**Submersible rubber-track chassis**

**Who needs it and why**
- Small firms that build pond and tank desilting robots buy a bare crawler base from our catalogue and add their own pump, cutter or camera.
- They want a base that works on soft silt under water and needs no sealing work by them.

**What it must do**
- Carry 100 kg of tools resting between the tracks. Every customer's tool differs, so there is no fixed bolt pattern.
- Travel at 0.5 m/s or more, and turn on the spot.
- Climb a 25 degree ramp with full payload.
- Press on the ground with no more than 15 kPa, laden and weighed in air.
- Clear obstacles 70 mm high between the tracks.
- Survive stones and steps that put half the laden weight on one end of one track.

**Limits**
- No more than 1,150 mm long, 1,150 mm wide and 400 mm high, to pass yard gates and low pipes.
- No more than 220 kg without payload, for a small hoist.

**Environment and duty**
- IP68, 10 m deep in fresh water with silt and grit.
- Runs for whole shifts under water, and for a few minutes in air at launch and recovery.
- Wear parts and track tension can be serviced with hand tools in a small workshop.

**Supply**
- 380 V three-phase from the customer's shore cabinet, which holds the inverters, controls and residual-current protection.
- Draws no more than 2,000 W.
- Works at least 20 m from the cabinet.

**Volume and cost**
- 120 a year, built to order.
- A middle-priced product: cost matters, but a leak costs the customer more than a dearer seal. Tooling must pay back at this volume.

**Design reasoning**

**What the ground asks of it**

I budget 200 kg for the chassis, so laden it weighs (200 + 100) × 9.81 = 2,943 N. The 25 degree ramp takes 2,943 × sin 25° = 1,240 N. With about 270 N for rolling in mud, that is 755 N a track. A turn on the spot, with 0.7 friction and 702 mm of track on the ground, needs 0.7 × 2,943 × 0.702 / 4 = 362 N·m. With the tracks 830 mm apart that is 436 N each, or 570 N with the rolling, so the ramp sizes the drives. The corner load is half the laden weight, taken as 1,500 N.

Two bought tracks 180 mm wide give 2,943 / (2 × 180 × 702) = 11.6 kPa.

**Two drives that each want the full width**

Each track has its own motor in line with its sprocket. From the track's middle to the gland's tip a drive is 422 mm long. Two at the same end need 844 mm between track centres, plus room for both leads to bend. That uses nearly all the permitted width. It also puts two drives of about 30 kg at one end, which alone moves the centre of mass by 60 × 351 / 200 = 105 mm. I put them at diagonally opposite corners instead. The drives balance, the width stays at 1,010 mm, and both sides are the same unit turned half round.

The rollers are rigid. Springing would spread the load better on stones, but it adds pivots that must be sealed against silt. At this speed I accept the corner load.

**Torque, and one stage to make it**

A 750 W four-pole motor gives 4.94 N·m at 1,450 rpm. Seventeen teeth of 54 mm pitch move the track 918 mm a turn, so 35:1 gives 41 rpm and 0.63 m/s. With 85% efficiency the output is 4.94 × 35 × 0.85 = 147 N·m, or 1,010 N at the cord radius of 146 mm. The ramp needs 755 N. Breakdown torque is 2.2 times the rated, 323 N·m.

A single planetary stage of 35:1 inside a 112 mm ring would need a sun of 112 / 34 = 3.3 mm. Two stages would work, with two sets of gears. A cycloidal stage does it in a ring 49 mm long: two discs of 35 lobes roll inside 36 bought needle rollers, half a turn apart so that their throws balance. Profile grinding after a quench would be dear at 480 discs a year. I use wear steel sold at 450 HB and finish the lobes hard. Flank pressure is an estimated 770 MPa rated and 1,070 MPa at the peak, still to be tested.

**An overhung sprocket**

The top run sags 15 mm, which means about 360 N in each run. At breakdown torque the track adds 323 / 0.1461 = 2,210 N, so the sprocket sees about 2.9 kN, or 3.3 kN combined with a step. It overhangs the outer bearing by 64.5 mm, and the bearings are 42.5 mm apart. The outer one therefore carries 3.3 × 107 / 42.5 = 8.3 kN, and a 6207 goes there with a 6208 behind it. At the 33 mm circlip groove, bending of 52 MPa and torsion of 46 MPa combine to 95 MPa in stainless 420.

The sprocket sits on a 1:10 taper, drawn up by an M12 bolt at 40 kN. With 0.12 friction the grip is 40,000 × 0.12 × 0.0162 / 0.17, about 450 N·m. That exceeds the peak, and the key backs it up. A plain keyed bore would rock at each reversal.

**Tension without a sliding pressure seal**

When the taut run passes round the idler, it pushes back with 2 × 2,210 + 720 = 5.1 kN. A grease cylinder would hold this only as long as its seal does. I use an M40 × 2 stainless screw in line with the side beam, with a bronze nut against the beam's end and a lock nut. It gives 25 mm of travel in and 20 mm out. A slider inside the beam guides the screw's 32 mm tail. A step bends it by 1,500 × 234 mm, which gives 109 MPa, about half the yield of 304 stainless. Each slider is milled to suit its own beam after welding, so sliders are not interchangeable.

**A frame from stock tube**

The side beams are 50 × 50 × 4 tube and the crossbeams 40 × 40 × 3, in S235, sawn and welded. The payload bends each crossbeam by 500 × 780 / 4 = 98 N·m, or about 20 MPa. Standing on two diagonal corners twists the frame by 1,500 × 0.351 = 527 N·m. The crossbeams share this in torsion and bending, at an estimated 80 MPa.

Brackets and fork plates are laser-cut from 10 mm S235. The motor plate bolts to the beam and has a notch that drops over the crossbeam. Three twin rollers a side straddle the guide teeth. With 1,500 N on one wheel, its 20 mm axle end sees 1,500 × 16 / 785 = 31 MPa.

Housings and roller wheels are sand-cast grey iron. Idlers and sprockets take shocks and are ductile iron. Patterns should pay back over 240 to 1,440 castings of a kind a year, and machining is limited to seats, joints, treads and holes.

**Keeping water out and oil in**

A silicon carbide face seal closes each output, with a lip seal outside it against grit. Five O-rings close the spigot joints of each drive. Another lip seal keeps gear oil out of the motor. The gear room is filled only to the axis, so air takes up the oil's expansion. Rollers and idlers have cassette seals that bring their own running sleeves. The water cools the motor casing, so there is no fan, and a thermal protector guards the winding.

**Leads**

Each motor has 35 m of four-core cable. A clamp on the crossbeam takes the pull off the gland and points the lead upward, away from the tracks. At work the leads rise to floats. The coils travel on the crossbeams and come off before a tool goes on.

**Building and servicing**

The frame, forks and brackets are welded and painted. Rollers, tensioners and idlers follow. Each gear is built upright, motor end down, with the discs' timing marks half a turn apart; the output end is lowered on, and the barrel goes over the rotor. Drives are air-tested, bolted on and filled. The sprockets are drawn up, then the tracks are levered on and tensioned.

In service a hook spanner sets the tension, two tapped holes take a sprocket puller, and filler, level and drain plugs are reached with the drive in place.

**Check against the brief**

The model that follows still lacks the brakes named under the weak spots, and they hold up its release.

- Payload 100 kg: met, about 20 MPa in the crossbeams, or 40 MPa with all of it on one, of S235's 235 MPa. Tools rest on their tops and are clamped or strapped.
- Speed: met, 0.63 m/s against 0.5.
- Turn on the spot: met on torque, 570 N needed of 1,010 N a track.
- Ramp: met on pull, 755 N needed of 1,010 N. Grip on wet silt is to be tested. It takes at least tan 25° = 0.47; with less, the lugs must change. Holding there without power: missed, for want of a brake.
- Ground pressure: met with the payload centred, 11.6 kPa of 15, but missed with all of it over one crossbeam and 100 mm to one side. The crossbeams lie 90 mm off the middle, so the centre of mass then moves 100 × 90 / 300 = 30 mm. With (43 − 17) × 54 / 2 = 702 mm of track on the ground, the loaded end presses with 11.6 × (1 + 6 × 30 / 702) = 14.6 kPa, to be confirmed by weighing, and 100 mm to one side adds 11.6 × 2 × 33 / 830 = 0.9 kPa. The crossbeams must lie closer together, or the buyer agree where tools may rest. Crossbeams 110 mm off the middle would bring the loaded end to 15.3 kPa even with no shift to the side.
- Clearance: met on firm ground, 91 mm under the gearmotors, the lowest point between the tracks. In silt that takes the full 19 mm of the lugs, 72 mm is left of the 70 needed: not shown there until tests prove that the tracks sink no deeper, or else they must be wider. This is why the sprockets have 17 teeth and the tracks 43 links: with 16 teeth the axles would lie 54 / (2π) = 8.6 mm lower, and 64 mm would be left.
- Corner load: the pieces worked out above stay at or below about 110 MPa, notches apart. Fatigue at the screw's shoulder and the shaft's circlip groove must be worked out. The welded frame and forks are to be tested, also in a skid turn.
- Size: met, 1,053 × 1,010 × 351 mm, and 1,094 mm long with both tensioners run out, within 1,150 × 1,150 × 400 mm.
- Mass: not shown within 220 kg. It is 200 kg by estimate without the brakes, whose mass must be worked out, and is to be weighed with them.
- IP68 and 10 m: to be tested. Customers have nothing to seal: the leads come fitted.
- Full shifts under water, minutes in air: to be tested for temperature.
- Hand-tool service: met for track tension, tracks, sprockets and complete rollers. Their bearings are press fits and need a small press, so we stock rollers and idlers as complete spares, which hand tools change. The output seals lie behind the sprocket, under four screws.
- Supply: met at 380 V. The 2,000 W draw is to be measured: two motors at 750 W need 75% efficiency, inverters included, or a lower current limit.
- Reach: met at 10 m of depth, where 10 m of lead rise to the floats and 1 m lies in the chassis. Each lead is 35 m long: 20 + 10 + 1 = 31 m, and 4 m for slack and the way up the bank. One of 25 m would leave a reach of 14 m.
- 120 a year: the processes suit it. Cost: not costed. That and the tooling's payback need quotes before release.

Weak spots: there is no brake, so without power the chassis can run back on a steep slope and must be held on a haul rope. Each rotor needs a spring-applied brake that holds the laden chassis on the ramp, with a longer end cap to house it and two more cores in the lead to release it. Still to be worked out are the brake's size, at 1,240 / 2 × 0.146 / 35 = 2.6 N·m or more for each rotor, the rotor shaft's way to it through the barrel's rear wall, and the room for the terminals. Nothing balances the pressure inside the drives, so the seals carry the full depth, about 1 bar, which their makers must confirm. A track left to sag about 49 mm will touch the motor plate, so the manual must have it reset to 15 mm in time.

design.py (build123d, millimetres) builds the pieces and their assembly, and ends with product, the parts list, where each made piece names the folder of its shop programs. Its other words: bodies: what moves as one, the first standing still; joins: how the copies of a body hold; joints: a tree, each at 0 in the pose drawn; couples: gears, screws, belts and cables; followers: pushed along until they touch; rolls: how it runs on the floor; cables: drawn only; order: each copy with the way it comes from, and how far; show: about six seconds of the product at work; along: threaded on before the wire is fixed; carries: the load of its use; yearly: how many are made in a year; spec: the ratings, loads, sizes and flows of such a product; drives: what moves each axis; tools: tool points with their payload; tolerances: datums, sizes and fits that matter, by piece. Part 1 of 3:

FILE: design.py
"""Waterproof rubber-track chassis: two tracks on a welded frame, each driven by its own sealed cycloidal gearmotor."""
import math

from build123d import *


# ---------------------------------------------------------------- sizes
BREAK, LEAD = -0.5, -1  # chamfers: a broken edge, a lead-in
NOOK = 0.5  # inside radius at a turned shoulder
RELIEF_W, RELIEF_DEPTH = 2.5, 0.25  # run-out for the grinding wheel
PLAY, SLIP = 0.1, 0.02  # come off a plain spigot, and off one that centres a bearing or a shaft under a keyed hub
LIGHT, SNUG, PRESS = 0.01, 0.02, 0.03  # interference of bearing seats, of those that must not creep, and of press fits
SHRINK, STATOR_SHRINK = 0.04, 0.09  # of the rotor on its shaft, and of the stator in the warmed barrel
SEAL_RAMP = (0.9, 2.5)  # the 20 degree lead-in of a seal land: height and length
LAND_UNDER = 0.2  # comes off a seal land that a bearing passes on its way to its seat
STOCK = 2.5  # machining stock on castings
CAST_R, RIB_R = 3, 2  # fillets of the castings, and at the feet of their ribs
CLEAR = {4: 4.5, 6: 6.6, 8: 9, 10: 11, 12: 13.5, 16: 17.5}  # clearance holes
TAP_DRILL = {4: 3.3, 6: 5, 8: 6.8, 10: 8.5, 12: 10.2}

# Bearings, seals and washers: bore, outside, width
B6004, B6202, B6204, B6205, B6207, B6208, NU205 = (20, 42, 12), (15, 35, 11), (20, 47, 14), (25, 52, 15), (35, 72, 17), (40, 80, 18), (25, 52, 15)
ROLLER_SEAL, IDLER_SEAL = (25, 42, 10), (25, 52, 10)  # cassette seals, whose lips run on a sleeve of their own
SEAL_SLEEVE_T, SEAL_SLEEVE_GRIP = 1.5, 0.08  # that sleeve's wall, and how tight its lining is on the axle
ROTOR_SEAL, SILT_SEAL = (25, 40, 7), (35, 52, 7)  # DIN 3760
SEAL_HEAD, SEAL_SEAT = (35, 54, 17.5), (37, 52, 9)
SEAL_RUBBER, SEAL_SQUEEZE = 2, 0.45  # the face seal's bellows and cup, as fitted, and what each gives
WASHER_8 = (9, 28, 3)  # DIN 440
PLAIN_16 = (17, 30, 3)  # ISO 7089
WEDGE_10, WEDGE_12 = (10.7, 16.6, 2.5), (13, 19.5, 2.5)  # DIN 25201
LOCK_WASHER, EARTH_LUG, WAVE_WASHER = (4.3, 8, 0.5), (4.3, 8, 0.8), (39, 45.5, 0.4)
# Circlips: seat, groove, thickness, radial width, width of the groove
CLIP_42, CLIP_47, CLIP_52, CLIP_72 = (42, 44.5, 1.75, 4.1, 1.85), (47, 49.5, 1.75, 4.4, 1.85), (52, 55, 2, 4.7, 2.15), (72, 75, 2.5, 6.4, 2.65)
CLIP_15, CLIP_20, CLIP_35 = (15, 14.3, 1, 2.2, 1.1), (20, 19, 1.2, 2.6, 1.3), (35, 33, 1.5, 3.9, 1.6)
CORD, GROOVE_DEPTH, GROOVE_W, GROOVE_IN = 2.5, 2, 3.3, 2.5  # O-rings and their grooves, in from the spigot's tip
# DIN 6885 keys: width, height, length, depth in the shaft, depth in the hub
OUTPUT_KEY, ROTOR_KEY = (10, 8, 36, 5, 3.3), (5, 5, 22, 3, 2.3)

# Track
TRACK_W, PITCH, LINKS, TEETH = 180, 54, 43, 17
TRACK_Y = 415
CORD_R = TEETH * PITCH / (2 * math.pi)
WHEEL_X = (LINKS - TEETH) * PITCH / 4
BAND_IN, BAND_OUT, BAND_EDGE, LANE = 139.6, 156.6, 4, 68
LUG_H, LUG_W, LUG_DRAFT, LUG_X = 19, 15, 15, 315
LUG_IN, LUG_KNEE, LUG_OUT, LUG_SWEEP = 16, 48, 83, 16
GUIDE_H, GUIDE_L, GUIDE_IN, GUIDE_OUT = 20, 30, 11, 37
WINDOW_W, WINDOW_IN, WINDOW_OUT = 19, 32, 16
AXLE_Z = BAND_OUT + LUG_H

# Frame
BEAM, BEAM_WALL, BEAM_FROM, BEAM_TO = 50, 4, -137, 177
BEAM_CAP, BEAM_CAP_T, NIPPLE_X, NIPPLE_THREAD = 46, 5, -54, 3.5
CROSS, CROSS_WALL, CROSS_X = 40, 3, 90
CROSS_LEN = 2 * TRACK_Y - BEAM
DRAIN_D, DRAIN_Y = 8, 340
PLATE_T = 10
PLATE_R, PLATE_TAIL, PLATE_SHOULDER, PLATE_RISE, NOTCH = 100, 20, 75, 22, 52  # the lower edge, which rises at that angle straight to the notch
PLATE_SLOPE = 6  # the top edge falls away: the guide teeth of the top run clear it by 19 or more at the set 15 of sag, and meet it only at 49
BRACKET_BOLT_X = (45, 160)
SLEEVE_D, SLEEVE_WALL, SLEEVE_HOLE, SLEEVE_LEN = 24, 3.5, 24.5, 51
GUSSET_X, GUSSET_W, GUSSET_H = 170, 42, 52

# Rollers
ROLLER_D, ROLLER_X = 104, (-121, 0, 121)
ROLLER_Z = AXLE_Z - BAND_IN + ROLLER_D / 2 - 0.5  # the wheels press into the rubber
WHEEL_AT, WHEEL_LEN, RIM_FROM, RIM_TO, WHEEL_HUB = 28, 52, 14, 40, 56
WHEEL_NECK, WHEEL_BEARINGS, HUB_CAP = 52, (11, 30.5), (42, 7)  # the neck passes over the guide teeth; the two bearings lie evenly about the tread
POCKETS, POCKET_IN, POCKET_OUT, POCKET_W, POCKET_DEPTH = 8, 32, 46, (14, 22), 16
AXLE_D, AXLE_FLAT, AXLE_SEAT, AXLE_BOLT_Y = 36, 13, 6, 13
POST_X, POST_Y = 30, 50
POST_H = AXLE_Z - BEAM / 2 - ROLLER_Z - AXLE_FLAT
POST_THREAD, POST_HOLE = 19, 24

# Idler, fork and tensioner
DISC_T, IDLER_HUB, IDLER_HALF = 16, 72, 38
IDLER_COLLAR, COLLAR_HALF, IDLER_FLATS, IDLER_THREAD, IDLER_HOLE = 32, 10, 16, 20, 24
FORK_HALF, FORK_WIDE, FORK_REACH, FORK_UP, FORK_DOWN, FORK_NOSE = 40, 58, 154.5, 37, 27, 24
SLIDER = BEAM - 2 * BEAM_WALL - 0.6  # each slider is milled 0.6 under the bore of its own beam, as measured after welding
SLIDER_CORNERS, SLIDER_AT, SLIDER_LEN, SLIDER_PIN, SLIDER_PIN_AT = 54, 70, 120, (10, 40), 102
SLIDER_WAIST, SEAM_GROOVE = (38, 33, 87), (8, 1.5)  # the grease room: diameter, from and to; the way for the tube's weld seam: width and depth
JACK_NUT, JACK_PITCH = (40, 58, 9), 2  # M40 x 2
NUT_SLOTS, NUT_SLOT_W, NUT_SLOT_DEPTH = 8, 6, 4.5  # for a 58-62 hook spanner, which has 70 degrees of swing between roller and track
JACK_COLLAR, JACK_TAIL, JACK_CENTRE = (44, 6), 32, 6
JACK_LEN = SLIDER_AT + SLIDER_LEN - 2
FORK_X = -WHEEL_X + FORK_REACH + PLATE_T

# Sprocket
TOOTH_TIP, TOOTH_ROOT_W, TOOTH_TIP_W = 157.6, 27, 11
SPROCKET_HUB, HUB_IN, HUB_OUT = 70, 15, 30
# The hub is drawn onto a 1:10 taper by an M12 8.8 bolt at 80 N m (40 kN). Its grip carries 450 N m, against 323 at the peak, and the key only backs it up.
TAPER, DRAW, END_THREAD, END_HOLE = 10, 2, 26, 32  # DRAW: how far the hub stands short of the taper's start, and beyond the shaft's end
END_WASHER = (CLEAR[12], 64, PLATE_T)
PULLER_R, PULLER_THREAD, PULLER_HOLE = 26, 16, 20  # two M8 holes under the washer, to draw the hub off

# Gearmotor; each _AT is measured outward from the middle of the chassis, but those of the oil ports from the output housing's joint face
HOUSING_LEN, RING_LEN, SHIELD_T, BARREL_LEN, CAP_LEN, SPIGOT = 90, 49, 17, 156, 58, 8
PLATE_AT = TRACK_Y - BEAM / 2 - PLATE_T
HOUSING_AT = PLATE_AT - HOUSING_LEN
RING_AT = HOUSING_AT - RING_LEN
SHIELD_AT = RING_AT - SHIELD_T
BARREL_AT = SHIELD_AT - BARREL_LEN
FLANGE_D, FLANGE_T, PILOT_D, PILOT_H, FLANGE_PCD, FLANGE_BOLTS = 190, 15, 140, 6, 160, 6  # the flange of a size 0 cycloidal reducer
CASE_D, CASE_T, SHIELD_D, NECK_D, NECK_RIB = 160, 18, 168, 108, 8
TIE_R, TIES, TIE_ANGLE = 71, 6, 30
DOWEL_D, DOWEL_LEN, DOWEL_ANGLE = 8, 20, 60
GEAR_REGISTER, BARREL_REGISTER, CAP_REGISTER = 124, 112, 108
RING_RECESS = SPIGOT + 0.3  # the spigots' tips stand clear in the pin ring, so that the joint faces alone bear
OIL_AT, OIL_BOSS_D, OIL_FACE = 42, 22, 62  # the filler
RIM_PORT_AT, RIM_PORT_FACE, LEVEL_ANGLE, DRAIN_ANGLE = 9, 79, 0, 285  # the level plug, as high as the axis, and the drain at the floor of the gear room
BARREL_D, BARREL_FLANGE_T, BARREL_RIB_R, BARREL_RIB_W, BARREL_RIBS = 124, 12, 65, 3, (10, 138)
EAR_R, EAR_W, EAR_ANGLE, BARREL_EAR, CAP_EAR = 69, 17, 45, 22, 14
JOINT_RIM_D, JOINT_RIM_W = 126, 6  # the low rims on both sides of the cap's joint; the cutter for the tie bolts' spot faces passes them
PRY_D, PRY_R, PRY_DEPTH = 12, 65, 2.5  # two notches in the barrel's rim, to lever the cap off
SPOT_D, PORT_SPOT_D = 15, 16  # spot faces under the M8 screws and the plugs
CAP_D, CAP_END_D, CAP_WALL, CAP_DISH_D, CAP_DISH = 122, 110, 16, 50, 7
FITTING_R, STUD_ANGLE, PORT_ANGLES, STUD_THREAD = 38, 15, (115, 275), 8
GLAND_LEN, LEAD_D = 24, 9
LEAD_CLIP, CLIP_COVER_T, CLIP_STUDS = (37, 30, 27), 3, 20  # a DIN 3015-1 clamp: length, width and height, its cover plate, and the pitch of its studs
LEAD_CLIP_Y, CLIP_STUD_LEN = 230, 40

# Motor
STATOR_D, STATOR_BORE, STACK, STATOR_Z, SLOTS, AIR_GAP = 110, 67, 90, 33, 24, 0.3
SLOT_DEPTH, SLOT_W, SLOT_MOUTH, SLOT_LIP = 12, 5.5, 2.2, 0.8  # half-closed slots: the wire goes in by the mouth, between the teeth's lips
COIL_IN, COIL_OUT, COIL_LEN = 72, 98, 22
ROTOR_SEAT, ROTOR_COLLAR, CAGE_RING = 26, 31, 7
REAR_WALL, REAR_HUB, REAR_BEARING_Z, REAR_HOLE, WAVE_Z = 4, 60, 8, 38, 6
FRONT_BEARING_Z, ROTOR_SEAL_Z, SHIELD_HOLE, SHIELD_RECESS = 5, -4, 28, (62, 98, 6)
BLOCK, BLOCK_R, BLOCK_SCREW_X = (44, 16, 14), 32, 18
TAIL_HOLE, TAIL_R, BUSHING_WALL, EARTH_R = 12, 42, 2, 36

# Cycloidal stage
LOBES, THROW, PIN_R, PIN_D, PIN_LEN = 35, 1, 56, 6, 32
# The lobes are struck for thicker pins on a wider circle. That leaves LOBE_PLAY at tips and valleys, and brings 6 to 8 flanks onto their pins together.
LOBE_PLAY, LOBE_SHIFT = 0.03, 0.1
PINS = LOBES + 1
RING_BORE = 2 * PIN_R - 1.4
DRIVE_PINS, DRIVE_R, DRIVE_PIN_D, DRIVE_PIN_LEN, DISC_HOLE, DRIVE_ROLLER_LEN = 8, 39, 10, 45, 16, 32
DRIVE_ROLLER_D = DISC_HOLE - 2 * THROW - PLAY / 2
TIMING_D, TIMING_R = 3, 46  # two small holes flank the one drive hole that faces a valley; the discs go on with these marks half a turn apart
DISC_W, DISC_GAP, DISC_FLOAT = NU205[2], 2, 0.5
DISC_AT = RING_AT + SPIGOT + DISC_FLOAT
ECCENTRIC_BORE, ECCENTRIC_COLLAR = B6202[0], 30
ECCENTRIC_AT = SHIELD_AT + FRONT_BEARING_Z + B6204[2]
LOBE_LEN = DISC_AT + DISC_W - ECCENTRIC_AT
ECCENTRIC_LEN = LOBE_LEN + DISC_GAP + DISC_W
SPACER = (ECCENTRIC_COLLAR + 0.3, 60, 1.5)  # the eccentric's collar centres it, clear of the drive rollers
ROTOR_AT = BARREL_AT + REAR_BEARING_Z
ROTOR_KEY_AT = ECCENTRIC_AT + ECCENTRIC_LEN / 2

# Output end
OUTPUT_AT = HOUSING_AT - SPIGOT
CARRIER_D, CARRIER_T, SHAFT_SHOULDER = 98, 14, 50
TIP_BEARING_Z, CARRIER_RECESS = 1.5, (28, 14)  # the rotor shaft's tip runs in a bearing in the pin flange; behind it lies a recess
ROTOR_LEN = OUTPUT_AT + TIP_BEARING_Z + B6202[2] - ROTOR_AT
INNER_BEARING_AT, OUTER_BEARING_AT = 299, 342
COVER_AT = PLATE_AT + PILOT_H
COVER_D, COVER_T, COVER_BOLT_R, COVER_BOLTS, COVER_SEAT, COVER_ROOM, COVER_HOLE = 108, 12, 45, 4, 5.5, 62, 40
COVER_SPIGOT = COVER_AT - OUTER_BEARING_AT - B6207[2]
SEAL_AT = OUTER_BEARING_AT + B6207[2] + CLIP_35[2]
SEAT_END = SEAL_AT + SEAL_HEAD[2] + SEAL_SEAT[2]
SILT_SEAL_AT = COVER_AT + COVER_T - SILT_SEAL[2] - 1
OUTPUT_LAND = SILT_SEAL[0] - LAND_UNDER
TAPER_AT, TAPER_END = TRACK_Y - HUB_IN - DRAW, TRACK_Y + HUB_OUT - DRAW
OUTPUT_LEN = TAPER_END - OUTPUT_AT
OUTPUT_KEY_AT = (TRACK_Y - HUB_IN + TAPER_END) / 2

# Each coiled lead in its bag: height above the crossbeams, x from and to, y from and to
RIGHT_BUNDLE = [(0, -135, 148, -364, -152), (14, -160, 178, -376, -140), (36, -164, 184, -378, -150), (56, -150, 174, -376, -172), (74, -112, 150, -370, -214), (90, -52, 112, -358, -258), (100, 16, 84, -344, -300)]
LEFT_BUNDLE = [(0, -140, 150, -364, -152), (14, -172, 184, -380, -138), (36, -180, 194, -380, -150), (56, -166, 186, -378, -178), (70, -112, 166, -374, -214), (80, 4, 146, -366, -252), (95, 14, 112, -360, -288),
               (102, 28, 72, -352, -318)]
BUNDLE_SKEW = 0.2


# ---------------------------------------------------------------- sketches
def trace(points, closed=True):
    """Corners (u, v), (u, v, radius) or (u, v, -chamfer) as a run of (start, middle of an arc or None, end)."""
    turns = []
    for k, (u, v, *size) in enumerate(points):
        here = Vector(u, v)
        if not size or not closed and k in (0, len(points) - 1):
            turns.append((here, None, here))
            continue
        back, ahead = ((Vector(*points[n % len(points)][:2]) - here).normalized() for n in (k - 1, k + 1))
        half = math.acos(back.dot(ahead)) / 2
        leg = size[0] / math.tan(half) if size[0] > 0 else -size[0]
        middle = here + (back + ahead).normalized() * size[0] * (1 / math.sin(half) - 1) if size[0] > 0 else None
        turns.append((here + back * leg, middle, here + ahead * leg))
    run = []
    for turn, after in zip(turns, turns[1:] + (turns[:1] if closed else [])):
        run += [turn, (turn[2], None, after[0])]
    return [part for part in run if (part[2] - part[0]).length > 1e-6]


def outline(points, plane=Plane.XY):
    with BuildSketch(plane) as sketch:
        with BuildLine():
            for start, middle, end in trace(points):
                Line(start, end) if middle is None else ThreePointArc(start, middle, end)
        make_face()
    return sketch.sketch


def section(points):
    """Half the section of a round piece: corners (radius, z)."""
    return outline(points, Plane.XZ)


def band(inside, outside, start, end, edge=None):
    """The half section of a plain ring."""
    return [(d / 2, z, edge) if edge and d else (d / 2, z) for d, z in ((inside, start), (outside, start), (outside, end), (inside, end))]


def mirrored(half):
    """A profile from z = 0 upward, with its mirror image before it."""
    return [(r, -z, *edge) for r, z, *edge in reversed(half)] + half


def polar(radius, angle):
    return radius * math.cos(math.radians(angle)), radius * math.sin(math.radians(angle))


def circle_of(radius, count, first=0):
    return [polar(radius, first + 360 * k / count) for k in range(count)]


def tapped(size, thread, depth, drill=None):
    """The half section of a blind tapped hole that goes down from z = 0."""
    core = (drill or TAP_DRILL[size]) / 2
    return [(0, 0), (size / 2, 0), (size / 2, -thread), (core, -thread), (core, -depth), (0, -depth - core * math.tan(math.radians(20)))]


def turned(points):
    with BuildPart() as part:
        revolve(section(points), Axis.Z)
    return part.part


def journal(bearing):
    return (bearing[0] + LIGHT) / 2


def seat(bearing, fit=LIGHT):
    return (bearing[1] - fit) / 2


def ramp(land, shoulder):
    """The corners of a seal land's lead-in, from the land down to the shoulder that ends it."""
    return [(land / 2, shoulder - SEAL_RAMP[1]), (land / 2 - SEAL_RAMP[0], shoulder)]


def taper(at):
    """The radius of the sprocket's seat, so far from the middle of the chassis."""
    return (OUTPUT_LAND - (at - TAPER_AT) / TAPER) / 2


def tight(key):
    """The keyway in the shaft, P9."""
    return key[0] - PRESS, *key[1:]


def clip_groove(clip, face, way=1):
    """Root diameter, from and to of the groove of a circlip that lies on a bearing's face."""
    return (clip[1], *sorted((face, face + way * clip[4])))


def ring_groove(register, tip, way):
    """Root diameter, from and to of the O-ring groove in a spigot that runs back from its tip."""
    return (register - 2 * GROOVE_DEPTH, *sorted((tip + way * GROOVE_IN, tip + way * (GROOVE_IN + GROOVE_W))))


def relief(d, shoulder, way=1):
    """Root diameter, from and to of the relief where a ground seat meets its shoulder."""
    return (d - 2 * RELIEF_DEPTH, *sorted((shoulder, shoulder + way * RELIEF_W)))


def groove_cut(groove, outside):
    root, start, end = groove
    return section(band(root, root + 8, start, end) if outside else band(root - 8, root, start, end))


def tube_section(size, wall, plane):
    with BuildSketch(plane) as sketch:
        RectangleRounded(size, size, 2 * wall)
        RectangleRounded(size - 2 * wall, size - 2 * wall, wall, mode=Mode.SUBTRACT)
    return sketch.sketch


def keyway(key, radius, z):
    with BuildSketch(Plane.YZ.offset(radius - key[3])) as sketch:
        with Locations((0, z)):
            SlotOverall(key[2], key[0], rotation=90)
    return sketch.sketch


# ---------------------------------------------------------------- track
def on_track(along):
    """The place on the track's middle line, so far along the cords from the top of the middle; its z points outward."""
    straight, bend = 2 * WHEEL_X, math.pi * CORD_R
    half, run = divmod((along + WHEEL_X) % (LINKS * PITCH), straight + bend)
    return Rot(0, 180 * half, 0) * Pos(min(run, straight) - WHEEL_X, 0, 0) * Rot(0, math.degrees(max(run - straight, 0) / CORD_R), 0)


def make_track():
    half = [(LANE, BAND_IN), (TRACK_W / 2, BAND_OUT - BAND_EDGE), (TRACK_W / 2, BAND_OUT)]
    carcass = half + [(-y, z) for y, z in reversed(half)]
    spine = [(-LUG_SWEEP / 2, -LUG_IN), (LUG_SWEEP / 2, -LUG_KNEE), (-LUG_SWEEP / 2, -LUG_OUT)]
    chevron = [(x + LUG_W / 2, y) for x, y in reversed(spine)] + [(x - LUG_W / 2, y) for x, y in spine]
    with BuildPart() as lug:
        extrude(outline(chevron, Plane.XY.offset(AXLE_Z + 0.5)), amount=LUG_H + 4, dir=(0, 0, -1), taper=-LUG_DRAFT)
    root, tip = BAND_IN + 2, BAND_IN - GUIDE_H
    with BuildPart() as guide:
        extrude(outline([(-GUIDE_L / 2, root), (-GUIDE_L / 4, tip, 6), (GUIDE_L / 4, tip, 6), (GUIDE_L / 2, root)], Plane.XZ), amount=GUIDE_OUT, both=True)
        extrude(outline([(GUIDE_IN, root), (GUIDE_IN + 5, tip - 1), (GUIDE_OUT - 8, tip - 1), (GUIDE_OUT - 0.5, root)], Plane.YZ), amount=GUIDE_L, both=True, mode=Mode.INTERSECT)
    with BuildPart() as window:
        extrude(outline([(-WINDOW_IN / 2, BAND_IN - 2), (WINDOW_IN / 2, BAND_IN - 2), (WINDOW_OUT / 2, BAND_OUT + 1), (-WINDOW_OUT / 2, BAND_OUT + 1)], Plane.XZ), amount=WINDOW_W / 2, both=True)
    links = [LUG_X + k * PITCH for k in range(LINKS)]
    with BuildPart() as track:
        for turn in (Rot(0, 0, 0), Rot(0, 180, 0)):
            start = turn * outline(carcass, Plane.YZ.offset(WHEEL_X))
            extrude(start, amount=2 * WHEEL_X, dir=(turn * Pos(-1, 0, 0)).position)
            revolve(start, Axis((turn * Pos(WHEEL_X, 0, 0)).position, (0, 1, 0)), 180)
        add([on_track(s + row * LUG_SWEEP / 2) * Rot(0, 0, 90 - 90 * row) * lug.part for s in links for row in (1, -1)])
        add([on_track(s) * Rot(0, 0, row) * guide.part for s in links for row in (0, 180)])
        add([on_track(s + PITCH / 2) * window.part for s in links], mode=Mode.SUBTRACT)
        with BuildSketch(Plane.XZ):
            SlotCenterToCenter(2 * WHEEL_X, 2 * AXLE_Z)
        extrude(amount=TRACK_W, both=True, mode=Mode.INTERSECT)
    return track.part


# ---------------------------------------------------------------- frame
def make_side_beam():
    """The tube's weld seam lies at the bottom."""
    with BuildPart() as beam:
        extrude(tube_section(BEAM, BEAM_WALL, Plane.YZ.offset(BEAM_FROM)), amount=BEAM_TO - BEAM_FROM, dir=(1, 0, 0))
        for way, d in ((1, SLEEVE_HOLE), (-1, CLEAR[16])):
            with BuildSketch(Plane.XZ):
                with Locations(*[(x, 0) for x in BRACKET_BOLT_X]):
                    Circle(d / 2)
            extrude(amount=way * BEAM, mode=Mode.SUBTRACT)
        with Locations((NIPPLE_X, 0, BEAM / 2)):
            Hole(6 / 2, BEAM_WALL + 1)
    return beam.part


BEAM_CAP_OUTLINE = [(u * BEAM_CAP / 2, v * BEAM_CAP / 2, 6) for u, v in ((-1, -1), (1, -1), (1, 1), (-1, 1))]


def make_beam_cap():
    """It shuts the side beam at the drive end, so that grease leaves at the tension nut and keeps the silt out."""
    with BuildPart() as cap:
        extrude(outline(BEAM_CAP_OUTLINE), amount=BEAM_CAP_T, dir=(0, 0, 1))
    return cap.part


def make_crossbeam():
    """It drains through two holes, and is flooded with cavity wax through them after painting."""
    with BuildPart() as beam:
        extrude(tube_section(CROSS, CROSS_WALL, Plane.XZ), amount=CROSS_LEN / 2, both=True)
        with BuildSketch():
            with Locations((0, DRAIN_Y), (0, -DRAIN_Y)):
                Circle(DRAIN_D / 2)
        extrude(amount=-CROSS, mode=Mode.SUBTRACT)
    return beam.part


def make_crush_sleeve():
    with BuildPart() as sleeve:
        revolve(section(band(SLEEVE_D - 2 * SLEEVE_WALL, SLEEVE_D, 0, SLEEVE_LEN)), Axis.Z)
    return sleeve.part


def make_roller_post():
    """Its seat, with the two tapped holes, is at z = 0."""
    hole = turned(tapped(10, POST_THREAD, POST_HOLE))
    with BuildPart() as post:
        Box(POST_X, POST_Y, POST_H, align=(Align.CENTER, Align.CENTER, Align.MAX))
        with Locations((0, AXLE_BOLT_Y), (0, -AXLE_BOLT_Y)):
            add(hole, mode=Mode.SUBTRACT)
    return post.part


# The motor plate's origin is on the drive axis; its notch drops over the crossbeam.
PLATE_CROWN = PLATE_R * math.tan(math.radians(45 + PLATE_SLOPE / 2))
PLATE_TOP = PLATE_CROWN - (WHEEL_X + PLATE_R - PLATE_SHOULDER) * math.tan(math.radians(PLATE_SLOPE))
PLATE_KEEL = -PLATE_R * math.tan(math.radians(45 + PLATE_RISE / 2))
PLATE_BOTTOM = PLATE_KEEL + (WHEEL_X + PLATE_R - CROSS_X - NOTCH / 2) * math.tan(math.radians(PLATE_RISE))
PLATE_OUTLINE = [(x - WHEEL_X, z, *edge) for x, z, *edge in [
    (PLATE_TAIL, -BEAM / 2, 6), (CROSS_X - NOTCH / 2, -BEAM / 2, 3), (CROSS_X - NOTCH / 2, NOTCH / 2, 6), (CROSS_X + NOTCH / 2, NOTCH / 2, 6), (CROSS_X + NOTCH / 2, PLATE_BOTTOM, 12),
    (WHEEL_X + PLATE_R, PLATE_KEEL, PLATE_R), (WHEEL_X + PLATE_R, PLATE_CROWN, PLATE_R), (PLATE_SHOULDER, PLATE_TOP, 20), (PLATE_TAIL, BEAM / 2, 20)]]
FLANGE_HOLES = circle_of(FLANGE_PCD / 2, FLANGE_BOLTS, TIE_ANGLE)
BRACKET_HOLES = [(x - WHEEL_X, 0) for x in BRACKET_BOLT_X]


def make_motor_plate():
    with BuildPart() as plate:
        extrude(outline(PLATE_OUTLINE), amount=PLATE_T, dir=(0, 0, 1))
        revolve(section([(0, 0), (PILOT_D / 2 - LEAD, 0), (PILOT_D / 2, -LEAD), (PILOT_D / 2, PLATE_T), (0, PLATE_T)]), Axis.Z, mode=Mode.SUBTRACT)
        with Locations(*FLANGE_HOLES):
            Hole(CLEAR[10] / 2)
        with Locations(*BRACKET_HOLES):
            Hole(CLEAR[16] / 2)
    return plate.part


GUSSET_OUTLINE = [(0, 0), (GUSSET_W, 0), (GUSSET_W, 16, 8), (12, GUSSET_H, 6), (0, GUSSET_H)]


def make_gusset():
    """Welded to the motor plate; it stands on the side beam and sets the bracket's height."""
    with BuildPart() as gusset:
        extrude(outline(GUSSET_OUTLINE), amount=PLATE_T, dir=(0, 0, 1))
    return gusset.part


# ---------------------------------------------------------------- fork and idler
FORK_BACK_OUTLINE = [(-FORK_WIDE, -FORK_DOWN, 3), (FORK_WIDE, -FORK_DOWN, 3), (FORK_WIDE, FORK_UP, 3), (-FORK_WIDE, FORK_UP, 3)]
SLOT_HALF = IDLER_FLATS / 2 + 0.3
IDLER_LAND = IDLER_SEAL[0] - PLAY / 2  # the bearing slides over it, and the seal's sleeve grips it
IDLER_END_R = IDLER_LAND / 2 - SEAL_RAMP[0]
# The arm's origin is on the idler's axis; the track presses the axle into the slot. The arms are welded on a spacer, and the bolts draw them up to the axle's shoulders.
FORK_ARM_OUTLINE = [(FORK_REACH, -FORK_DOWN), (FORK_REACH, FORK_UP), (FORK_REACH - 30, FORK_UP, 40), (-FORK_NOSE, FORK_NOSE, 9), (-FORK_NOSE, SLOT_HALF, 1), (IDLER_END_R, SLOT_HALF, 4),
                    (IDLER_END_R, -SLOT_HALF, 4), (-FORK_NOSE, -SLOT_HALF, 1), (-FORK_NOSE, -FORK_NOSE, 9)]


def make_fork_back():
    with BuildPart() as back:
        extrude(outline(FORK_BACK_OUTLINE), amount=PLATE_T, dir=(0, 0, 1))
    return back.part


def make_fork_arm():
    with BuildPart() as arm:
        extrude(outline(FORK_ARM_OUTLINE), amount=PLATE_T, dir=(0, 0, 1))
    return arm.part


JACK_PROFILE = [(0, JACK_LEN), ((JACK_TAIL - PLAY / 2) / 2, JACK_LEN, LEAD), ((JACK_TAIL - PLAY / 2) / 2, SLIDER_AT, 1), (JACK_NUT[0] / 2, SLIDER_AT, -0.75 * JACK_PITCH), (JACK_NUT[0] / 2, JACK_COLLAR[1], NOOK),
                (JACK_COLLAR[0] / 2, JACK_COLLAR[1], BREAK), (JACK_COLLAR[0] / 2, 0)]
JACK_RUN_OUT = (JACK_NUT[0] - 1.5 * JACK_PITCH, JACK_COLLAR[1], JACK_COLLAR[1] + 2 * JACK_PITCH)


def make_tension_screw():
    """Stainless, under bronze nuts. Its collar is welded to the fork back with 309L wire; the tail carries the slider. Thread and tail are masked for painting, and greased."""
    with BuildPart() as screw:
        revolve(section([(0, JACK_LEN - JACK_CENTRE / 2), (JACK_CENTRE / 2, JACK_LEN), *JACK_PROFILE[1:], (0, 0)]), Axis.Z)
        revolve(groove_cut(JACK_RUN_OUT, True), Axis.Z, mode=Mode.SUBTRACT)
        with Locations(Location((0, 0, SLIDER_AT + SLIDER_PIN_AT), (0, 90, 0))):
            Hole(SLIDER_PIN[0] / 2)
    return screw.part


NUT_OUTSIDE = [(JACK_NUT[1] / 2, JACK_NUT[2], LEAD), (JACK_NUT[1] / 2, 0, BREAK)]
NUT_SLOT_R = JACK_NUT[1] / 2 - NUT_SLOT_DEPTH + NUT_SLOT_W / 2


def make_tension_nut():
    """The lock nut is the same piece."""
    with BuildPart() as nut:
        revolve(section(NUT_OUTSIDE + [(JACK_NUT[0] / 2, 0), (JACK_NUT[0] / 2, JACK_NUT[2])]), Axis.Z)
        with BuildSketch():
            with PolarLocations(NUT_SLOT_R + NUT_SLOT_W / 2, NUT_SLOTS):
                SlotCenterToCenter(NUT_SLOT_W, NUT_SLOT_W)
        extrude(amount=JACK_NUT[2], mode=Mode.SUBTRACT)
    return nut.part


SLIDER_OUTSIDE = [(SLIDER / 2 - 1, SLIDER_LEN), (SLIDER_CORNERS / 2, SLIDER_LEN - 4), (SLIDER_CORNERS / 2, 0, BREAK)]
SLIDER_BORE = [(JACK_TAIL / 2, 0, LEAD), (JACK_TAIL / 2, SLIDER_LEN)]


def make_slider():
    """Its turned corners clear the radii inside the side beam. It bears on two lands; the waist between them lies under the grease nipple over all the travel."""
    waist, start, end = SLIDER_WAIST
    with BuildPart() as slider:
        revolve(section(SLIDER_OUTSIDE + SLIDER_BORE), Axis.Z)
        revolve(section(band(waist, 2 * SLIDER_CORNERS, start, end)), Axis.Z, mode=Mode.SUBTRACT)
        Box(SLIDER, SLIDER, SLIDER_LEN, align=(Align.CENTER, Align.CENTER, Align.MIN), mode=Mode.INTERSECT)
        with Locations((0, SLIDER / 2, 0)):
            Box(SEAM_GROOVE[0], 2 * SEAM_GROOVE[1], SLIDER_LEN, align=(Align.CENTER, Align.CENTER, Align.MIN), mode=Mode.SUBTRACT)
        with Locations(Location((0, 0, SLIDER_PIN_AT), (0, 90, 0))):
            Hole(SLIDER_PIN[0] / 2)
    return slider.part


IDLER_CLIP_AT = COLLAR_HALF + B6205[2]
IDLER_GROOVES = [clip_groove(CLIP_52, IDLER_CLIP_AT), clip_groove(CLIP_52, -IDLER_CLIP_AT, -1)]
IDLER_BORE = mirrored([(seat(B6205, SNUG), IDLER_HALF, LEAD), (IDLER_HUB / 2 + 3, IDLER_HALF)])


def idler_casting():
    rim, top, bore = BAND_IN + STOCK + 0.5, IDLER_HALF + STOCK, B6205[1] / 2 - STOCK
    half = [(rim - 0.5, DISC_T / 2, 1), (IDLER_HUB / 2 + 1.5, DISC_T / 2, 6), (IDLER_HUB / 2, top, 1), (bore, top, 1)]
    return turned(mirrored(half[::-1])[len(half):] + [(rim, 0)] + mirrored(half[::-1])[:len(half)] + [(bore - 1.5, 0)])


def make_idler():
    casting = idler_casting()
    with BuildPart() as idler:
        add(casting)
        edge = [(BAND_IN - 2, DISC_T / 2 + 0.5), (BAND_IN, DISC_T / 2 - 1.5)]
        revolve(section([(r, -z) for r, z in edge] + edge[::-1] + [(IDLER_HUB, IDLER_HALF)] + IDLER_BORE[::-1] + [(IDLER_HUB, -IDLER_HALF)]), Axis.Z, mode=Mode.INTERSECT)
        for groove in IDLER_GROOVES:
            revolve(groove_cut(groove, False), Axis.Z, mode=Mode.SUBTRACT)
    return idler.part


IDLER_AXLE_END = FORK_HALF + PLATE_T - 0.5
IDLER_AXLE_HALF = [(IDLER_COLLAR / 2, COLLAR_HALF, BREAK), (journal(B6205), COLLAR_HALF, NOOK), (journal(B6205), IDLER_CLIP_AT + 0.5), (IDLER_LAND / 2, IDLER_CLIP_AT + 1.5),
                   *ramp(IDLER_LAND, FORK_HALF), (IDLER_END_R, IDLER_AXLE_END, LEAD), (0, IDLER_AXLE_END)]


def make_idler_axle():
    """The flats end under the foot of the seal's lead-in."""
    hole = turned(tapped(8, IDLER_THREAD, IDLER_HOLE))
    with BuildPart() as axle:
        revolve(section(mirrored(IDLER_AXLE_HALF)), Axis.Z)
        for end in (Plane.XY, Plane.XY.rotated((180, 0, 0))):
            with BuildSketch(end.offset(FORK_HALF)):
                Rectangle(IDLER_COLLAR, IDLER_COLLAR)
                Rectangle(IDLER_COLLAR, IDLER_FLATS, mode=Mode.SUBTRACT)
            extrude(amount=PLATE_T, mode=Mode.SUBTRACT)
            with Locations(end.offset(IDLER_AXLE_END)):
                add(hole, mode=Mode.SUBTRACT)
    return axle.part


# ---------------------------------------------------------------- rollers
# Each wheel has one straight bore, for the seal, both bearings and the cap. Two circlips between the bearings hold it on them.
WHEEL_CLIPS = (WHEEL_BEARINGS[0] + B6004[2], WHEEL_BEARINGS[1] - CLIP_42[2])
WHEEL_GROOVES = [clip_groove(CLIP_42, WHEEL_CLIPS[0]), clip_groove(CLIP_42, WHEEL_BEARINGS[1], -1)]
HUB_CAP_AT = WHEEL_BEARINGS[1] + B6004[2]
WHEEL_BORE = [(WHEEL_HUB / 2 + 3, 0), (seat(B6004, SNUG), 0, LEAD), (seat(B6004, SNUG), WHEEL_LEN, LEAD), (WHEEL_HUB / 2 + 3, WHEEL_LEN)]
WHEEL_TREAD = [(ROLLER_D / 2 - 2.5, RIM_TO + 0.5), (ROLLER_D / 2, RIM_TO - 2), (ROLLER_D / 2, RIM_FROM + 2), (ROLLER_D / 2 - 2.5, RIM_FROM - 0.5)]


def wheel_casting():
    """Parted at the inner edge of the rim."""
    rim, hub, neck, bore = ROLLER_D / 2 + STOCK, WHEEL_HUB / 2, WHEEL_NECK / 2, B6004[1] / 2 - STOCK
    with BuildPart() as pocket:
        corners = [(POCKET_IN, -POCKET_W[0] / 2), (POCKET_OUT, -POCKET_W[1] / 2), (POCKET_OUT, POCKET_W[1] / 2), (POCKET_IN, POCKET_W[0] / 2)]
        extrude(outline([(*corner, 5.5) for corner in corners], Plane.XY.offset(RIM_TO)), amount=POCKET_DEPTH, dir=(0, 0, -1), taper=5)
        fillet(pocket.edges().group_by(Axis.Z)[0], CAST_R)
    with BuildPart() as casting:
        revolve(section([(bore, -STOCK, 1), (neck, -STOCK, 1), (neck + 0.5, RIM_FROM, CAST_R), (rim + 1, RIM_FROM), (rim, RIM_TO, 1), (hub + 0.5, RIM_TO, CAST_R),
                         (hub, WHEEL_LEN + STOCK, 1), (bore, WHEEL_LEN + STOCK, 1), (bore - 1.5, RIM_FROM)]), Axis.Z)
        with PolarLocations(0, POCKETS):
            add(pocket.part, mode=Mode.SUBTRACT)
    return casting.part


def make_roller_wheel():
    casting = wheel_casting()
    with BuildPart() as wheel:
        add(casting)
        revolve(section(WHEEL_BORE + WHEEL_TREAD), Axis.Z, mode=Mode.INTERSECT)
        for groove in WHEEL_GROOVES:
            revolve(groove_cut(groove, False), Axis.Z, mode=Mode.SUBTRACT)
    return wheel.part


AXLE_SHOULDER, AXLE_CLIP_AT = WHEEL_AT + WHEEL_BEARINGS[0], WHEEL_AT + HUB_CAP_AT
ROLLER_AXLE_END = AXLE_CLIP_AT + 4
ROLLER_AXLE_HALF = [(AXLE_D / 2, WHEEL_AT, BREAK), (ROLLER_SEAL[0] / 2, WHEEL_AT, NOOK), *ramp(ROLLER_SEAL[0], AXLE_SHOULDER),
                    (B6004[0] / 2, AXLE_SHOULDER, NOOK), (B6004[0] / 2, ROLLER_AXLE_END, BREAK), (0, ROLLER_AXLE_END)]
AXLE_GROOVES = [clip_groove(CLIP_20, way * AXLE_CLIP_AT, way) for way in (1, -1)]
AXLE_NOTCH, AXLE_COUNTERBORE = POST_Y + 1, 18


def make_roller_axle():
    """The flat on +y takes the post between its shoulders."""
    with BuildPart() as axle:
        revolve(section(mirrored(ROLLER_AXLE_HALF)), Axis.Z)
        with Locations((0, AXLE_FLAT, 0)):
            Box(AXLE_D, AXLE_D, AXLE_NOTCH, align=(Align.CENTER, Align.MIN, Align.CENTER), mode=Mode.SUBTRACT)
        with Locations(Plane.XZ.offset(AXLE_D / 2)):
            with Locations((0, AXLE_BOLT_Y), (0, -AXLE_BOLT_Y)):
                CounterBoreHole(CLEAR[10] / 2, AXLE_COUNTERBORE / 2, AXLE_D / 2 - AXLE_SEAT)
        for groove in AXLE_GROOVES:
            revolve(groove_cut(groove, True), Axis.Z, mode=Mode.SUBTRACT)
    return axle.part


# ---------------------------------------------------------------- sprocket
SPROCKET_BORE = [(SPROCKET_HUB / 2 + 5, -HUB_IN), (taper(TRACK_Y - HUB_IN), -HUB_IN, BREAK), (taper(TRACK_Y + HUB_OUT), HUB_OUT, BREAK), (SPROCKET_HUB / 2 + 5, HUB_OUT)]
KEY_R = taper(OUTPUT_KEY_AT)  # both keyways lie along the axis, and have their depths at the middle of the taper
PULLER_HOLES = circle_of(PULLER_R, 2, 90)


def sprocket_casting():
    root = BAND_IN * math.cos(math.pi / TEETH) + 1.5
    tooth = [(root, -TOOTH_ROOT_W / 2, 6), (TOOTH_TIP, -TOOTH_TIP_W / 2, 4), (TOOTH_TIP, TOOTH_TIP_W / 2, 4), (root, TOOTH_ROOT_W / 2, 6)]
    gullet = polar(BAND_IN, 180 / TEETH)
    corners = [(*tuple(Vector(x, y).rotate(Axis.Z, 360 * k / TEETH))[:2], *edge) for k in range(TEETH) for x, y, *edge in [*tooth, (*gullet, 30)]]
    hub = SPROCKET_HUB / 2
    with BuildPart() as casting:
        for way in (1, -1):
            extrude(outline(corners), amount=DISC_T / 2, dir=(0, 0, way), taper=2)
        revolve(section([(0, -HUB_IN - STOCK), (hub, -HUB_IN - STOCK, 1), (hub + 0.5, -DISC_T / 2, 4), (hub + 8, -DISC_T / 2), (hub + 8, DISC_T / 2), (hub + 1, DISC_T / 2, 6),
                         (hub, HUB_OUT + STOCK, 1), (0, HUB_OUT + STOCK)]), Axis.Z)
    return casting.part


def make_sprocket():
    """Its tapered bore goes on one way round only."""
    casting, hole = sprocket_casting(), turned(tapped(8, PULLER_THREAD, PULLER_HOLE))
    with BuildPart() as sprocket:
        add(casting)
        revolve(section(SPROCKET_BORE + [(2 * TOOTH_TIP, HUB_OUT), (2 * TOOTH_TIP, -HUB_IN)]), Axis.Z, mode=Mode.INTERSECT)
        Box(KEY_R + OUTPUT_KEY[4], OUTPUT_KEY[0], 4 * HUB_OUT, align=(Align.MIN, Align.CENTER, Align.CENTER), mode=Mode.SUBTRACT)
        with Locations(*[(*at, HUB_OUT) for at in PULLER_HOLES]):
            add(hole, mode=Mode.SUBTRACT)
    return sprocket.part


def make_sprocket_washer():
    with BuildPart() as washer:
        revolve(section(band(END_WASHER[0], END_WASHER[1], 0, END_WASHER[2])), Axis.Z)
    return washer.part


# ---------------------------------------------------------------- gearmotor housings
TIE_HOLES = circle_of(TIE_R, TIES, TIE_ANGLE)
DOWEL_HOLES = circle_of(TIE_R, 2, DOWEL_ANGLE)
COVER_HOLES = circle_of(COVER_BOLT_R, COVER_BOLTS, 45)
JACKING_HOLES = circle_of(COVER_BOLT_R, 2)  # M6, to press the seal cover off
DOWEL_DEPTH = DOWEL_LEN / 2 + 3
COVER_THREAD, COVER_DEPTH = 12, 16


def spigot(register, tip, face, outside, play=PLAY):
    """A spigot from its tip to the joint face, and on over that face."""
    return [((register - play) / 2, tip, LEAD), ((register - play) / 2, face, NOOK), (outside / 2, face, BREAK)]


def drilled(d, depth):
    """The half section of a blind hole that goes down from z = 0."""
    return [(0, 0), (d / 2, 0), (d / 2, -depth), (0, -depth - d / 2 * math.tan(math.radians(20)))]


HOUSING_END = HOUSING_LEN + PILOT_H
INNER_SEAT = (INNER_BEARING_AT - HOUSING_AT - 1, INNER_BEARING_AT + B6208[2] - HOUSING_AT + 0.5)
# The room round the pin flange is as wide as the pin ring's bore, so that both drain together. The 6208 floats in an H7 seat; the 6207 locates the shaft.
HOUSING_BORE = [(GEAR_REGISTER / 2 - 3, -SPIGOT), (RING_BORE / 2, -SPIGOT, BREAK), (RING_BORE / 2, INNER_SEAT[0], 0.8), (seat(B6208, -LIGHT), INNER_SEAT[0], LEAD),
                (seat(B6208, -LIGHT), INNER_SEAT[1], 0.8), (seat(B6207), INNER_SEAT[1], BREAK), (seat(B6207), HOUSING_END, LEAD), (PILOT_D / 2 - 3, HOUSING_END)]
HOUSING_GEAR_END = spigot(GEAR_REGISTER, -SPIGOT, 0, CASE_D) + [(CASE_D / 2, CASE_T + 3)]
HOUSING_FLANGE_END = spigot(PILOT_D, HOUSING_END, HOUSING_LEN, FLANGE_D) + [(FLANGE_D / 2, HOUSING_LEN - FLANGE_T - 3)]
HOUSING_GROOVE = ring_groove(GEAR_REGISTER, -SPIGOT, 1)
HOUSING_CLIP_GROOVE = clip_groove(CLIP_72, OUTER_BEARING_AT - HOUSING_AT, -1)
PORT_THREAD = 12
# Filler, level and drain, M10 x 1: the angle about the axis, the radius of the spot face, the place along the axis, the spot face's diameter, and the radius at which the port opens
OIL_PORTS = [(90, OIL_FACE, OIL_AT, OIL_BOSS_D + 4, B6207[1] / 2), *[(angle, RIM_PORT_FACE, RIM_PORT_AT, PORT_SPOT_D, RING_BORE / 2) for angle in (LEVEL_ANGLE, DRAIN_ANGLE)]]
OIL_SEATS = [Rot(0, 0, angle) * Location((face, 0, z), (0, 90, 0)) for angle, face, z, *_ in OIL_PORTS]


def housing_casting():
    """Solid, parted through the axis at y = 0; two ribs lie in the parting and two square to it, the upper one with the filler's boss."""
    back, neck = HOUSING_LEN - FLANGE_T, NECK_D / 2
    case, flange, register, pilot = (d / 2 + STOCK for d in (CASE_D, FLANGE_D, GEAR_REGISTER, PILOT_D))
    root, tip = neck - 5, FLANGE_PCD / 2 - 6
    with BuildPart() as rib:
        extrude(section([(root, CASE_T - 2), (OIL_FACE - 2, CASE_T - 2), (OIL_FACE - 2, OIL_AT + 12), (tip, back + 3), (root, back + 3)]), amount=NECK_RIB, both=True)
        extrude(outline([(root, -NECK_RIB / 2), (tip, 1 - NECK_RIB / 2), (tip, NECK_RIB / 2 - 1), (root, NECK_RIB / 2)]), amount=HOUSING_LEN, dir=(0, 0, 1), mode=Mode.INTERSECT)
    with BuildPart() as fins:
        with PolarLocations(0, 4):
            add(rib.part)
        with BuildSketch(Plane.XZ.offset(6 - neck)):
            with Locations((0, OIL_AT)):
                Circle(OIL_BOSS_D / 2 + 1)
        extrude(amount=neck - 6 - OIL_FACE - 2, taper=4)
    with BuildPart() as casting:
        revolve(section([(0, -SPIGOT - STOCK), (register, -SPIGOT - STOCK, 2), (register, -STOCK, CAST_R), (case, -STOCK, 2), (case, CASE_T, 2), (neck, CASE_T + 5, 6),
                         (neck, back - 8, 6), (flange, back, 2), (flange, HOUSING_LEN + STOCK, 2), (pilot, HOUSING_LEN + STOCK, CAST_R), (pilot, HOUSING_END + STOCK, 2),
                         (0, HOUSING_END + STOCK)]), Axis.Z)
        add(fins.part)
        fillet(casting.edges(Select.NEW), RIB_R)
    return casting.part


def make_output_housing():
    casting = housing_casting()
    dowel, screw = turned(drilled(DOWEL_D, DOWEL_DEPTH)), turned(tapped(6, COVER_THREAD, COVER_DEPTH))
    ports = [turned(tapped(10, PORT_THREAD, face - mouth + 1, 9)) for _, face, _, _, mouth in OIL_PORTS]
    with BuildPart() as housing:
        add(casting)
        revolve(section(HOUSING_BORE[1:-1] + HOUSING_FLANGE_END + HOUSING_GEAR_END[::-1]), Axis.Z, mode=Mode.INTERSECT)
        revolve(groove_cut(HOUSING_GROOVE, True), Axis.Z, mode=Mode.SUBTRACT)
        revolve(groove_cut(HOUSING_CLIP_GROOVE, False), Axis.Z, mode=Mode.SUBTRACT)
        with Locations(*TIE_HOLES):
            Hole(8 / 2, CASE_T + 6)
        add([Pos(*at) * Rot(180, 0, 0) * dowel for at in DOWEL_HOLES], mode=Mode.SUBTRACT)
        add([Pos(*at, HOUSING_END) * screw for at in COVER_HOLES], mode=Mode.SUBTRACT)
        with Locations(*[(*at, HOUSING_LEN) for at in FLANGE_HOLES]):
            Hole(10 / 2, FLANGE_T + 8)
        for place, port, (*_, spot, _) in zip(OIL_SEATS, ports, OIL_PORTS):
            with Locations(place):
                Cylinder(spot / 2, 5, align=(Align.CENTER, Align.CENTER, Align.MIN), mode=Mode.SUBTRACT)
                add(port, mode=Mode.SUBTRACT)
    return housing.part


COVER_OUTSIDE = spigot(B6207[1], -COVER_SPIGOT, 0, COVER_D) + [(COVER_D / 2, COVER_T, LEAD)]
COVER_INNER = [(B6207[1] / 2 - 2, -COVER_SPIGOT), (COVER_ROOM / 2, -COVER_SPIGOT, BREAK), (COVER_ROOM / 2, SEAT_END - SEAL_SEAT[2] + 1 - COVER_AT, NOOK),
               (SEAL_SEAT[1] / 2, SEAT_END - SEAL_SEAT[2] + 1 - COVER_AT, LEAD), (SEAL_SEAT[1] / 2, SEAT_END - COVER_AT, NOOK), (COVER_HOLE / 2, SEAT_END - COVER_AT), (COVER_HOLE / 2, SILT_SEAL_AT - COVER_AT)]
COVER_OUTER = [(COVER_HOLE / 2, SILT_SEAL_AT - COVER_AT), (SILT_SEAL[1] / 2, SILT_SEAL_AT - COVER_AT, NOOK), (SILT_SEAL[1] / 2, COVER_T, LEAD), (COVER_D / 2 - 3, COVER_T)]
COVER_GROOVE = ring_groove(B6207[1], -SPIGOT - 4, 1)
COVER_COUNTERBORE = 11


def make_seal_cover():
    with BuildPart() as cover:
        revolve(section(COVER_OUTSIDE + COVER_OUTER[-2:0:-1] + COVER_INNER[:0:-1]), Axis.Z)
        revolve(groove_cut(COVER_GROOVE, True), Axis.Z, mode=Mode.SUBTRACT)
        with Locations(*[(*at, COVER_T) for at in COVER_HOLES]):
            CounterBoreHole(CLEAR[6] / 2, COVER_COUNTERBORE / 2, COVER_T - COVER_SEAT)
        with Locations(*JACKING_HOLES):
            Hole(6 / 2)
    return cover.part


def ring_recess(face, way):
    return [(CASE_D / 2 - 3, face), (GEAR_REGISTER / 2, face, LEAD), (GEAR_REGISTER / 2, face + way * RING_RECESS, NOOK), (RING_BORE / 2, face + way * RING_RECESS)]


RING_OUTSIDE = [(CASE_D / 2, RING_LEN, BREAK), (CASE_D / 2, 0, BREAK)]
PIN_HOLES = circle_of(PIN_R, PINS)

def make_pin_ring():
    """The pins lie in grooves that wrap them by a little over half. They are 0.01 under size, and turn there on the oil as the lobes pass."""
    dowel = turned(drilled(DOWEL_D, DOWEL_DEPTH))
    with BuildPart() as ring:
        revolve(section(RING_OUTSIDE + ring_recess(0, 1)[1:] + ring_recess(RING_LEN, -1)[:0:-1]), Axis.Z)
        with Locations(*PIN_HOLES):
            Hole(PIN_D / 2)
        with Locations(*TIE_HOLES):
            Hole(CLEAR[8] / 2)
        with Locations(*[(*at, RING_LEN) for at in DOWEL_HOLES]):
            add(dowel, mode=Mode.SUBTRACT)
    return ring.part


SHIELD_END = SHIELD_T + SPIGOT
# The shield's spigots alone centre the eccentric in the pin ring and the rotor in the stator; on the output side the dowels locate the ring.
SHIELD_MOTOR_END = spigot(BARREL_REGISTER, -SPIGOT, 0, SHIELD_D, SLIP)
SHIELD_GEAR_END = spigot(GEAR_REGISTER, SHIELD_END, SHIELD_T, SHIELD_D, SLIP)
SHIELD_BORE = [(GEAR_REGISTER / 2 - 3, SHIELD_END), (seat(B6204), SHIELD_END, LEAD), (seat(B6204), FRONT_BEARING_Z, NOOK), (ROTOR_SEAL[1] / 2, FRONT_BEARING_Z, BREAK),
               (ROTOR_SEAL[1] / 2, ROTOR_SEAL_Z, NOOK), (SHIELD_HOLE / 2, ROTOR_SEAL_Z), (SHIELD_HOLE / 2, -SPIGOT)]
SHIELD_GROOVES = [ring_groove(BARREL_REGISTER, -SPIGOT, 1), ring_groove(GEAR_REGISTER, SHIELD_END, -1)]
SHIELD_CLIP_GROOVE = clip_groove(CLIP_47, FRONT_BEARING_Z + B6204[2])


def shield_casting():
    """Parted at the gear-side face of the flange."""
    rim, motor, gear = (d / 2 + STOCK for d in (SHIELD_D, BARREL_REGISTER, GEAR_REGISTER))
    low, high = -SPIGOT - STOCK, SHIELD_END + STOCK
    inner, outer, floor = SHIELD_RECESS[0] / 2, SHIELD_RECESS[1] / 2, SHIELD_RECESS[2]
    return turned([(0, low), (inner, low, 1), (inner + 1.5, floor, 4), (outer - 1.5, floor, 4), (outer, low, 1), (motor, low, 1), (motor + 0.5, -STOCK, CAST_R), (rim, -STOCK, 1),
                   (rim + 0.8, SHIELD_T + STOCK), (gear + 0.5, SHIELD_T + STOCK, CAST_R), (gear, high, 1), (0, high)])


def make_bearing_shield():
    casting = shield_casting()
    with BuildPart() as shield:
        add(casting)
        revolve(section(SHIELD_MOTOR_END + SHIELD_GEAR_END[::-1] + SHIELD_BORE[1:]), Axis.Z, mode=Mode.INTERSECT)
        for groove in SHIELD_GROOVES:
            revolve(groove_cut(groove, True), Axis.Z, mode=Mode.SUBTRACT)
        revolve(groove_cut(SHIELD_CLIP_GROOVE, False), Axis.Z, mode=Mode.SUBTRACT)
        with Locations(*TIE_HOLES):
            Hole(CLEAR[8] / 2)
    return shield.part


# Barrel and cap have their ears on their own x and y axes.
EAR_HOLES = circle_of(EAR_R, 4)
BARREL_TIE_HOLES = circle_of(TIE_R, TIES, TIE_ANGLE - EAR_ANGLE)
BARREL_SEAT = BARREL_LEN - BARREL_FLANGE_T
BARREL_ROOM, STATOR_SEAT = STATOR_D - 2 * STOCK, STATOR_D - STATOR_SHRINK
REAR_HUB_END = REAR_BEARING_Z + B6204[2]
BARREL_REAR_END = [(REAR_HOLE / 2 - 3, -SPIGOT)] + spigot(CAP_REGISTER, -SPIGOT, 0, 2 * EAR_R + 2 * EAR_W)
BARREL_FRONT_END = [(BARREL_ROOM / 2 - 2, BARREL_LEN), (CASE_D / 2, BARREL_LEN, BREAK), (CASE_D / 2, BARREL_SEAT - 4)]
BARREL_BORE = [(CASE_D / 2 - 3, BARREL_LEN), (BARREL_REGISTER / 2, BARREL_LEN, LEAD), (BARREL_REGISTER / 2, STATOR_Z + STACK + 4), (STATOR_SEAT / 2, STATOR_Z + STACK + 1),
               (STATOR_SEAT / 2, STATOR_Z, NOOK), (BARREL_ROOM / 2 - 1, STATOR_Z)]
REAR_SEAT = [(B6204[1] / 2 - 2 * LEAD, REAR_HUB_END + 1), (B6204[1] / 2, REAR_HUB_END - 1), (B6204[1] / 2, WAVE_Z, NOOK), (REAR_HOLE / 2 - 0.5, WAVE_Z)]
BARREL_GROOVE = ring_groove(CAP_REGISTER, -SPIGOT, 1)
TERMINAL_HOLES = [(-BLOCK_SCREW_X, BLOCK_R), (BLOCK_SCREW_X, BLOCK_R), (0, -EARTH_R)]
TAIL_AT = (TAIL_R, 0)
PRY_NOTCHES = circle_of(PRY_R, 2, 90 - EAR_ANGLE)


def ear_outline(plane, grow=0):
    """One ear, on +x; its flanks open toward the wall."""
    root = EAR_R - EAR_W
    with BuildSketch(plane) as sketch:
        with Locations((EAR_R, 0)):
            Circle(EAR_W / 2 + grow)
        with Locations((root, 0)):
            Circle(EAR_W / 2 + grow + 1.5)
        make_hull()
    return sketch.sketch


def barrel_room():
    """The cored room, with the hole behind the rear bearing."""
    back, front = -SPIGOT - STOCK, BARREL_LEN + STOCK
    return turned([(0, back), (REAR_HOLE / 2, back), (REAR_HOLE / 2, REAR_HUB_END, 1), (REAR_HUB / 2, REAR_HUB_END, 2), (REAR_HUB / 2 + 1, REAR_WALL, 4),
                   (BARREL_ROOM / 2, REAR_WALL, 4), (BARREL_ROOM / 2, front), (0, front)])


def barrel_casting():
    """Solid, parted through the axis at y = 0."""
    wall, flange, register = BARREL_D / 2, CASE_D / 2 + STOCK, CAP_REGISTER / 2 + STOCK
    low, high = -SPIGOT - STOCK, BARREL_LEN + STOCK
    ear_end = EAR_R + EAR_W / 2 + 1
    with BuildPart() as ears:
        for angle in range(0, 360, 90):
            extrude(Rot(0, 0, angle) * ear_outline(Plane.XY.offset(low)), amount=2 * BARREL_EAR, dir=(0, 0, 1))
        revolve(section([(wall - 4, -STOCK - 1), (ear_end, -STOCK), (ear_end, BARREL_EAR - 1), (wall - 4, BARREL_EAR + 2)]), Axis.Z, mode=Mode.INTERSECT)
    half = math.degrees(BARREL_RIB_W / 2 / BARREL_RIB_R)
    with BuildPart() as ribs:
        for angle, foot in ((22.5, 11), (67.5, 4)):  # the flank toward the parting is drawn out, so that the rib leaves the sand
            rib = [polar(wall - 1, angle - foot - 3), polar(BARREL_RIB_R, angle - half), polar(BARREL_RIB_R, angle + half), polar(wall - 1, angle + 4)]
            for x, y in ((1, 1), (-1, 1), (-1, -1), (1, -1)):
                extrude(outline([(x * u, y * v) for u, v in rib], Plane.XY.offset(BARREL_RIBS[0])), amount=BARREL_RIBS[1] - BARREL_RIBS[0], dir=(0, 0, 1))
    with BuildPart() as casting:
        revolve(section([(0, low), (register, low, 2), (register, -STOCK - 2, 2), (JOINT_RIM_D / 2, -STOCK - 1, 1), (JOINT_RIM_D / 2, JOINT_RIM_W, 1), (wall, JOINT_RIM_W + 2, RIB_R),
                         (wall, BARREL_SEAT - 4.5, CAST_R), (flange, BARREL_SEAT - 1, 2), (flange, high, 2), (0, high)]), Axis.Z)
        add([ears.part, ribs.part])
        fillet(casting.edges(Select.NEW).filter_by(Axis.Z).filter_by(lambda edge: edge.length > 2 * BARREL_EAR), RIB_R)
    return casting.part
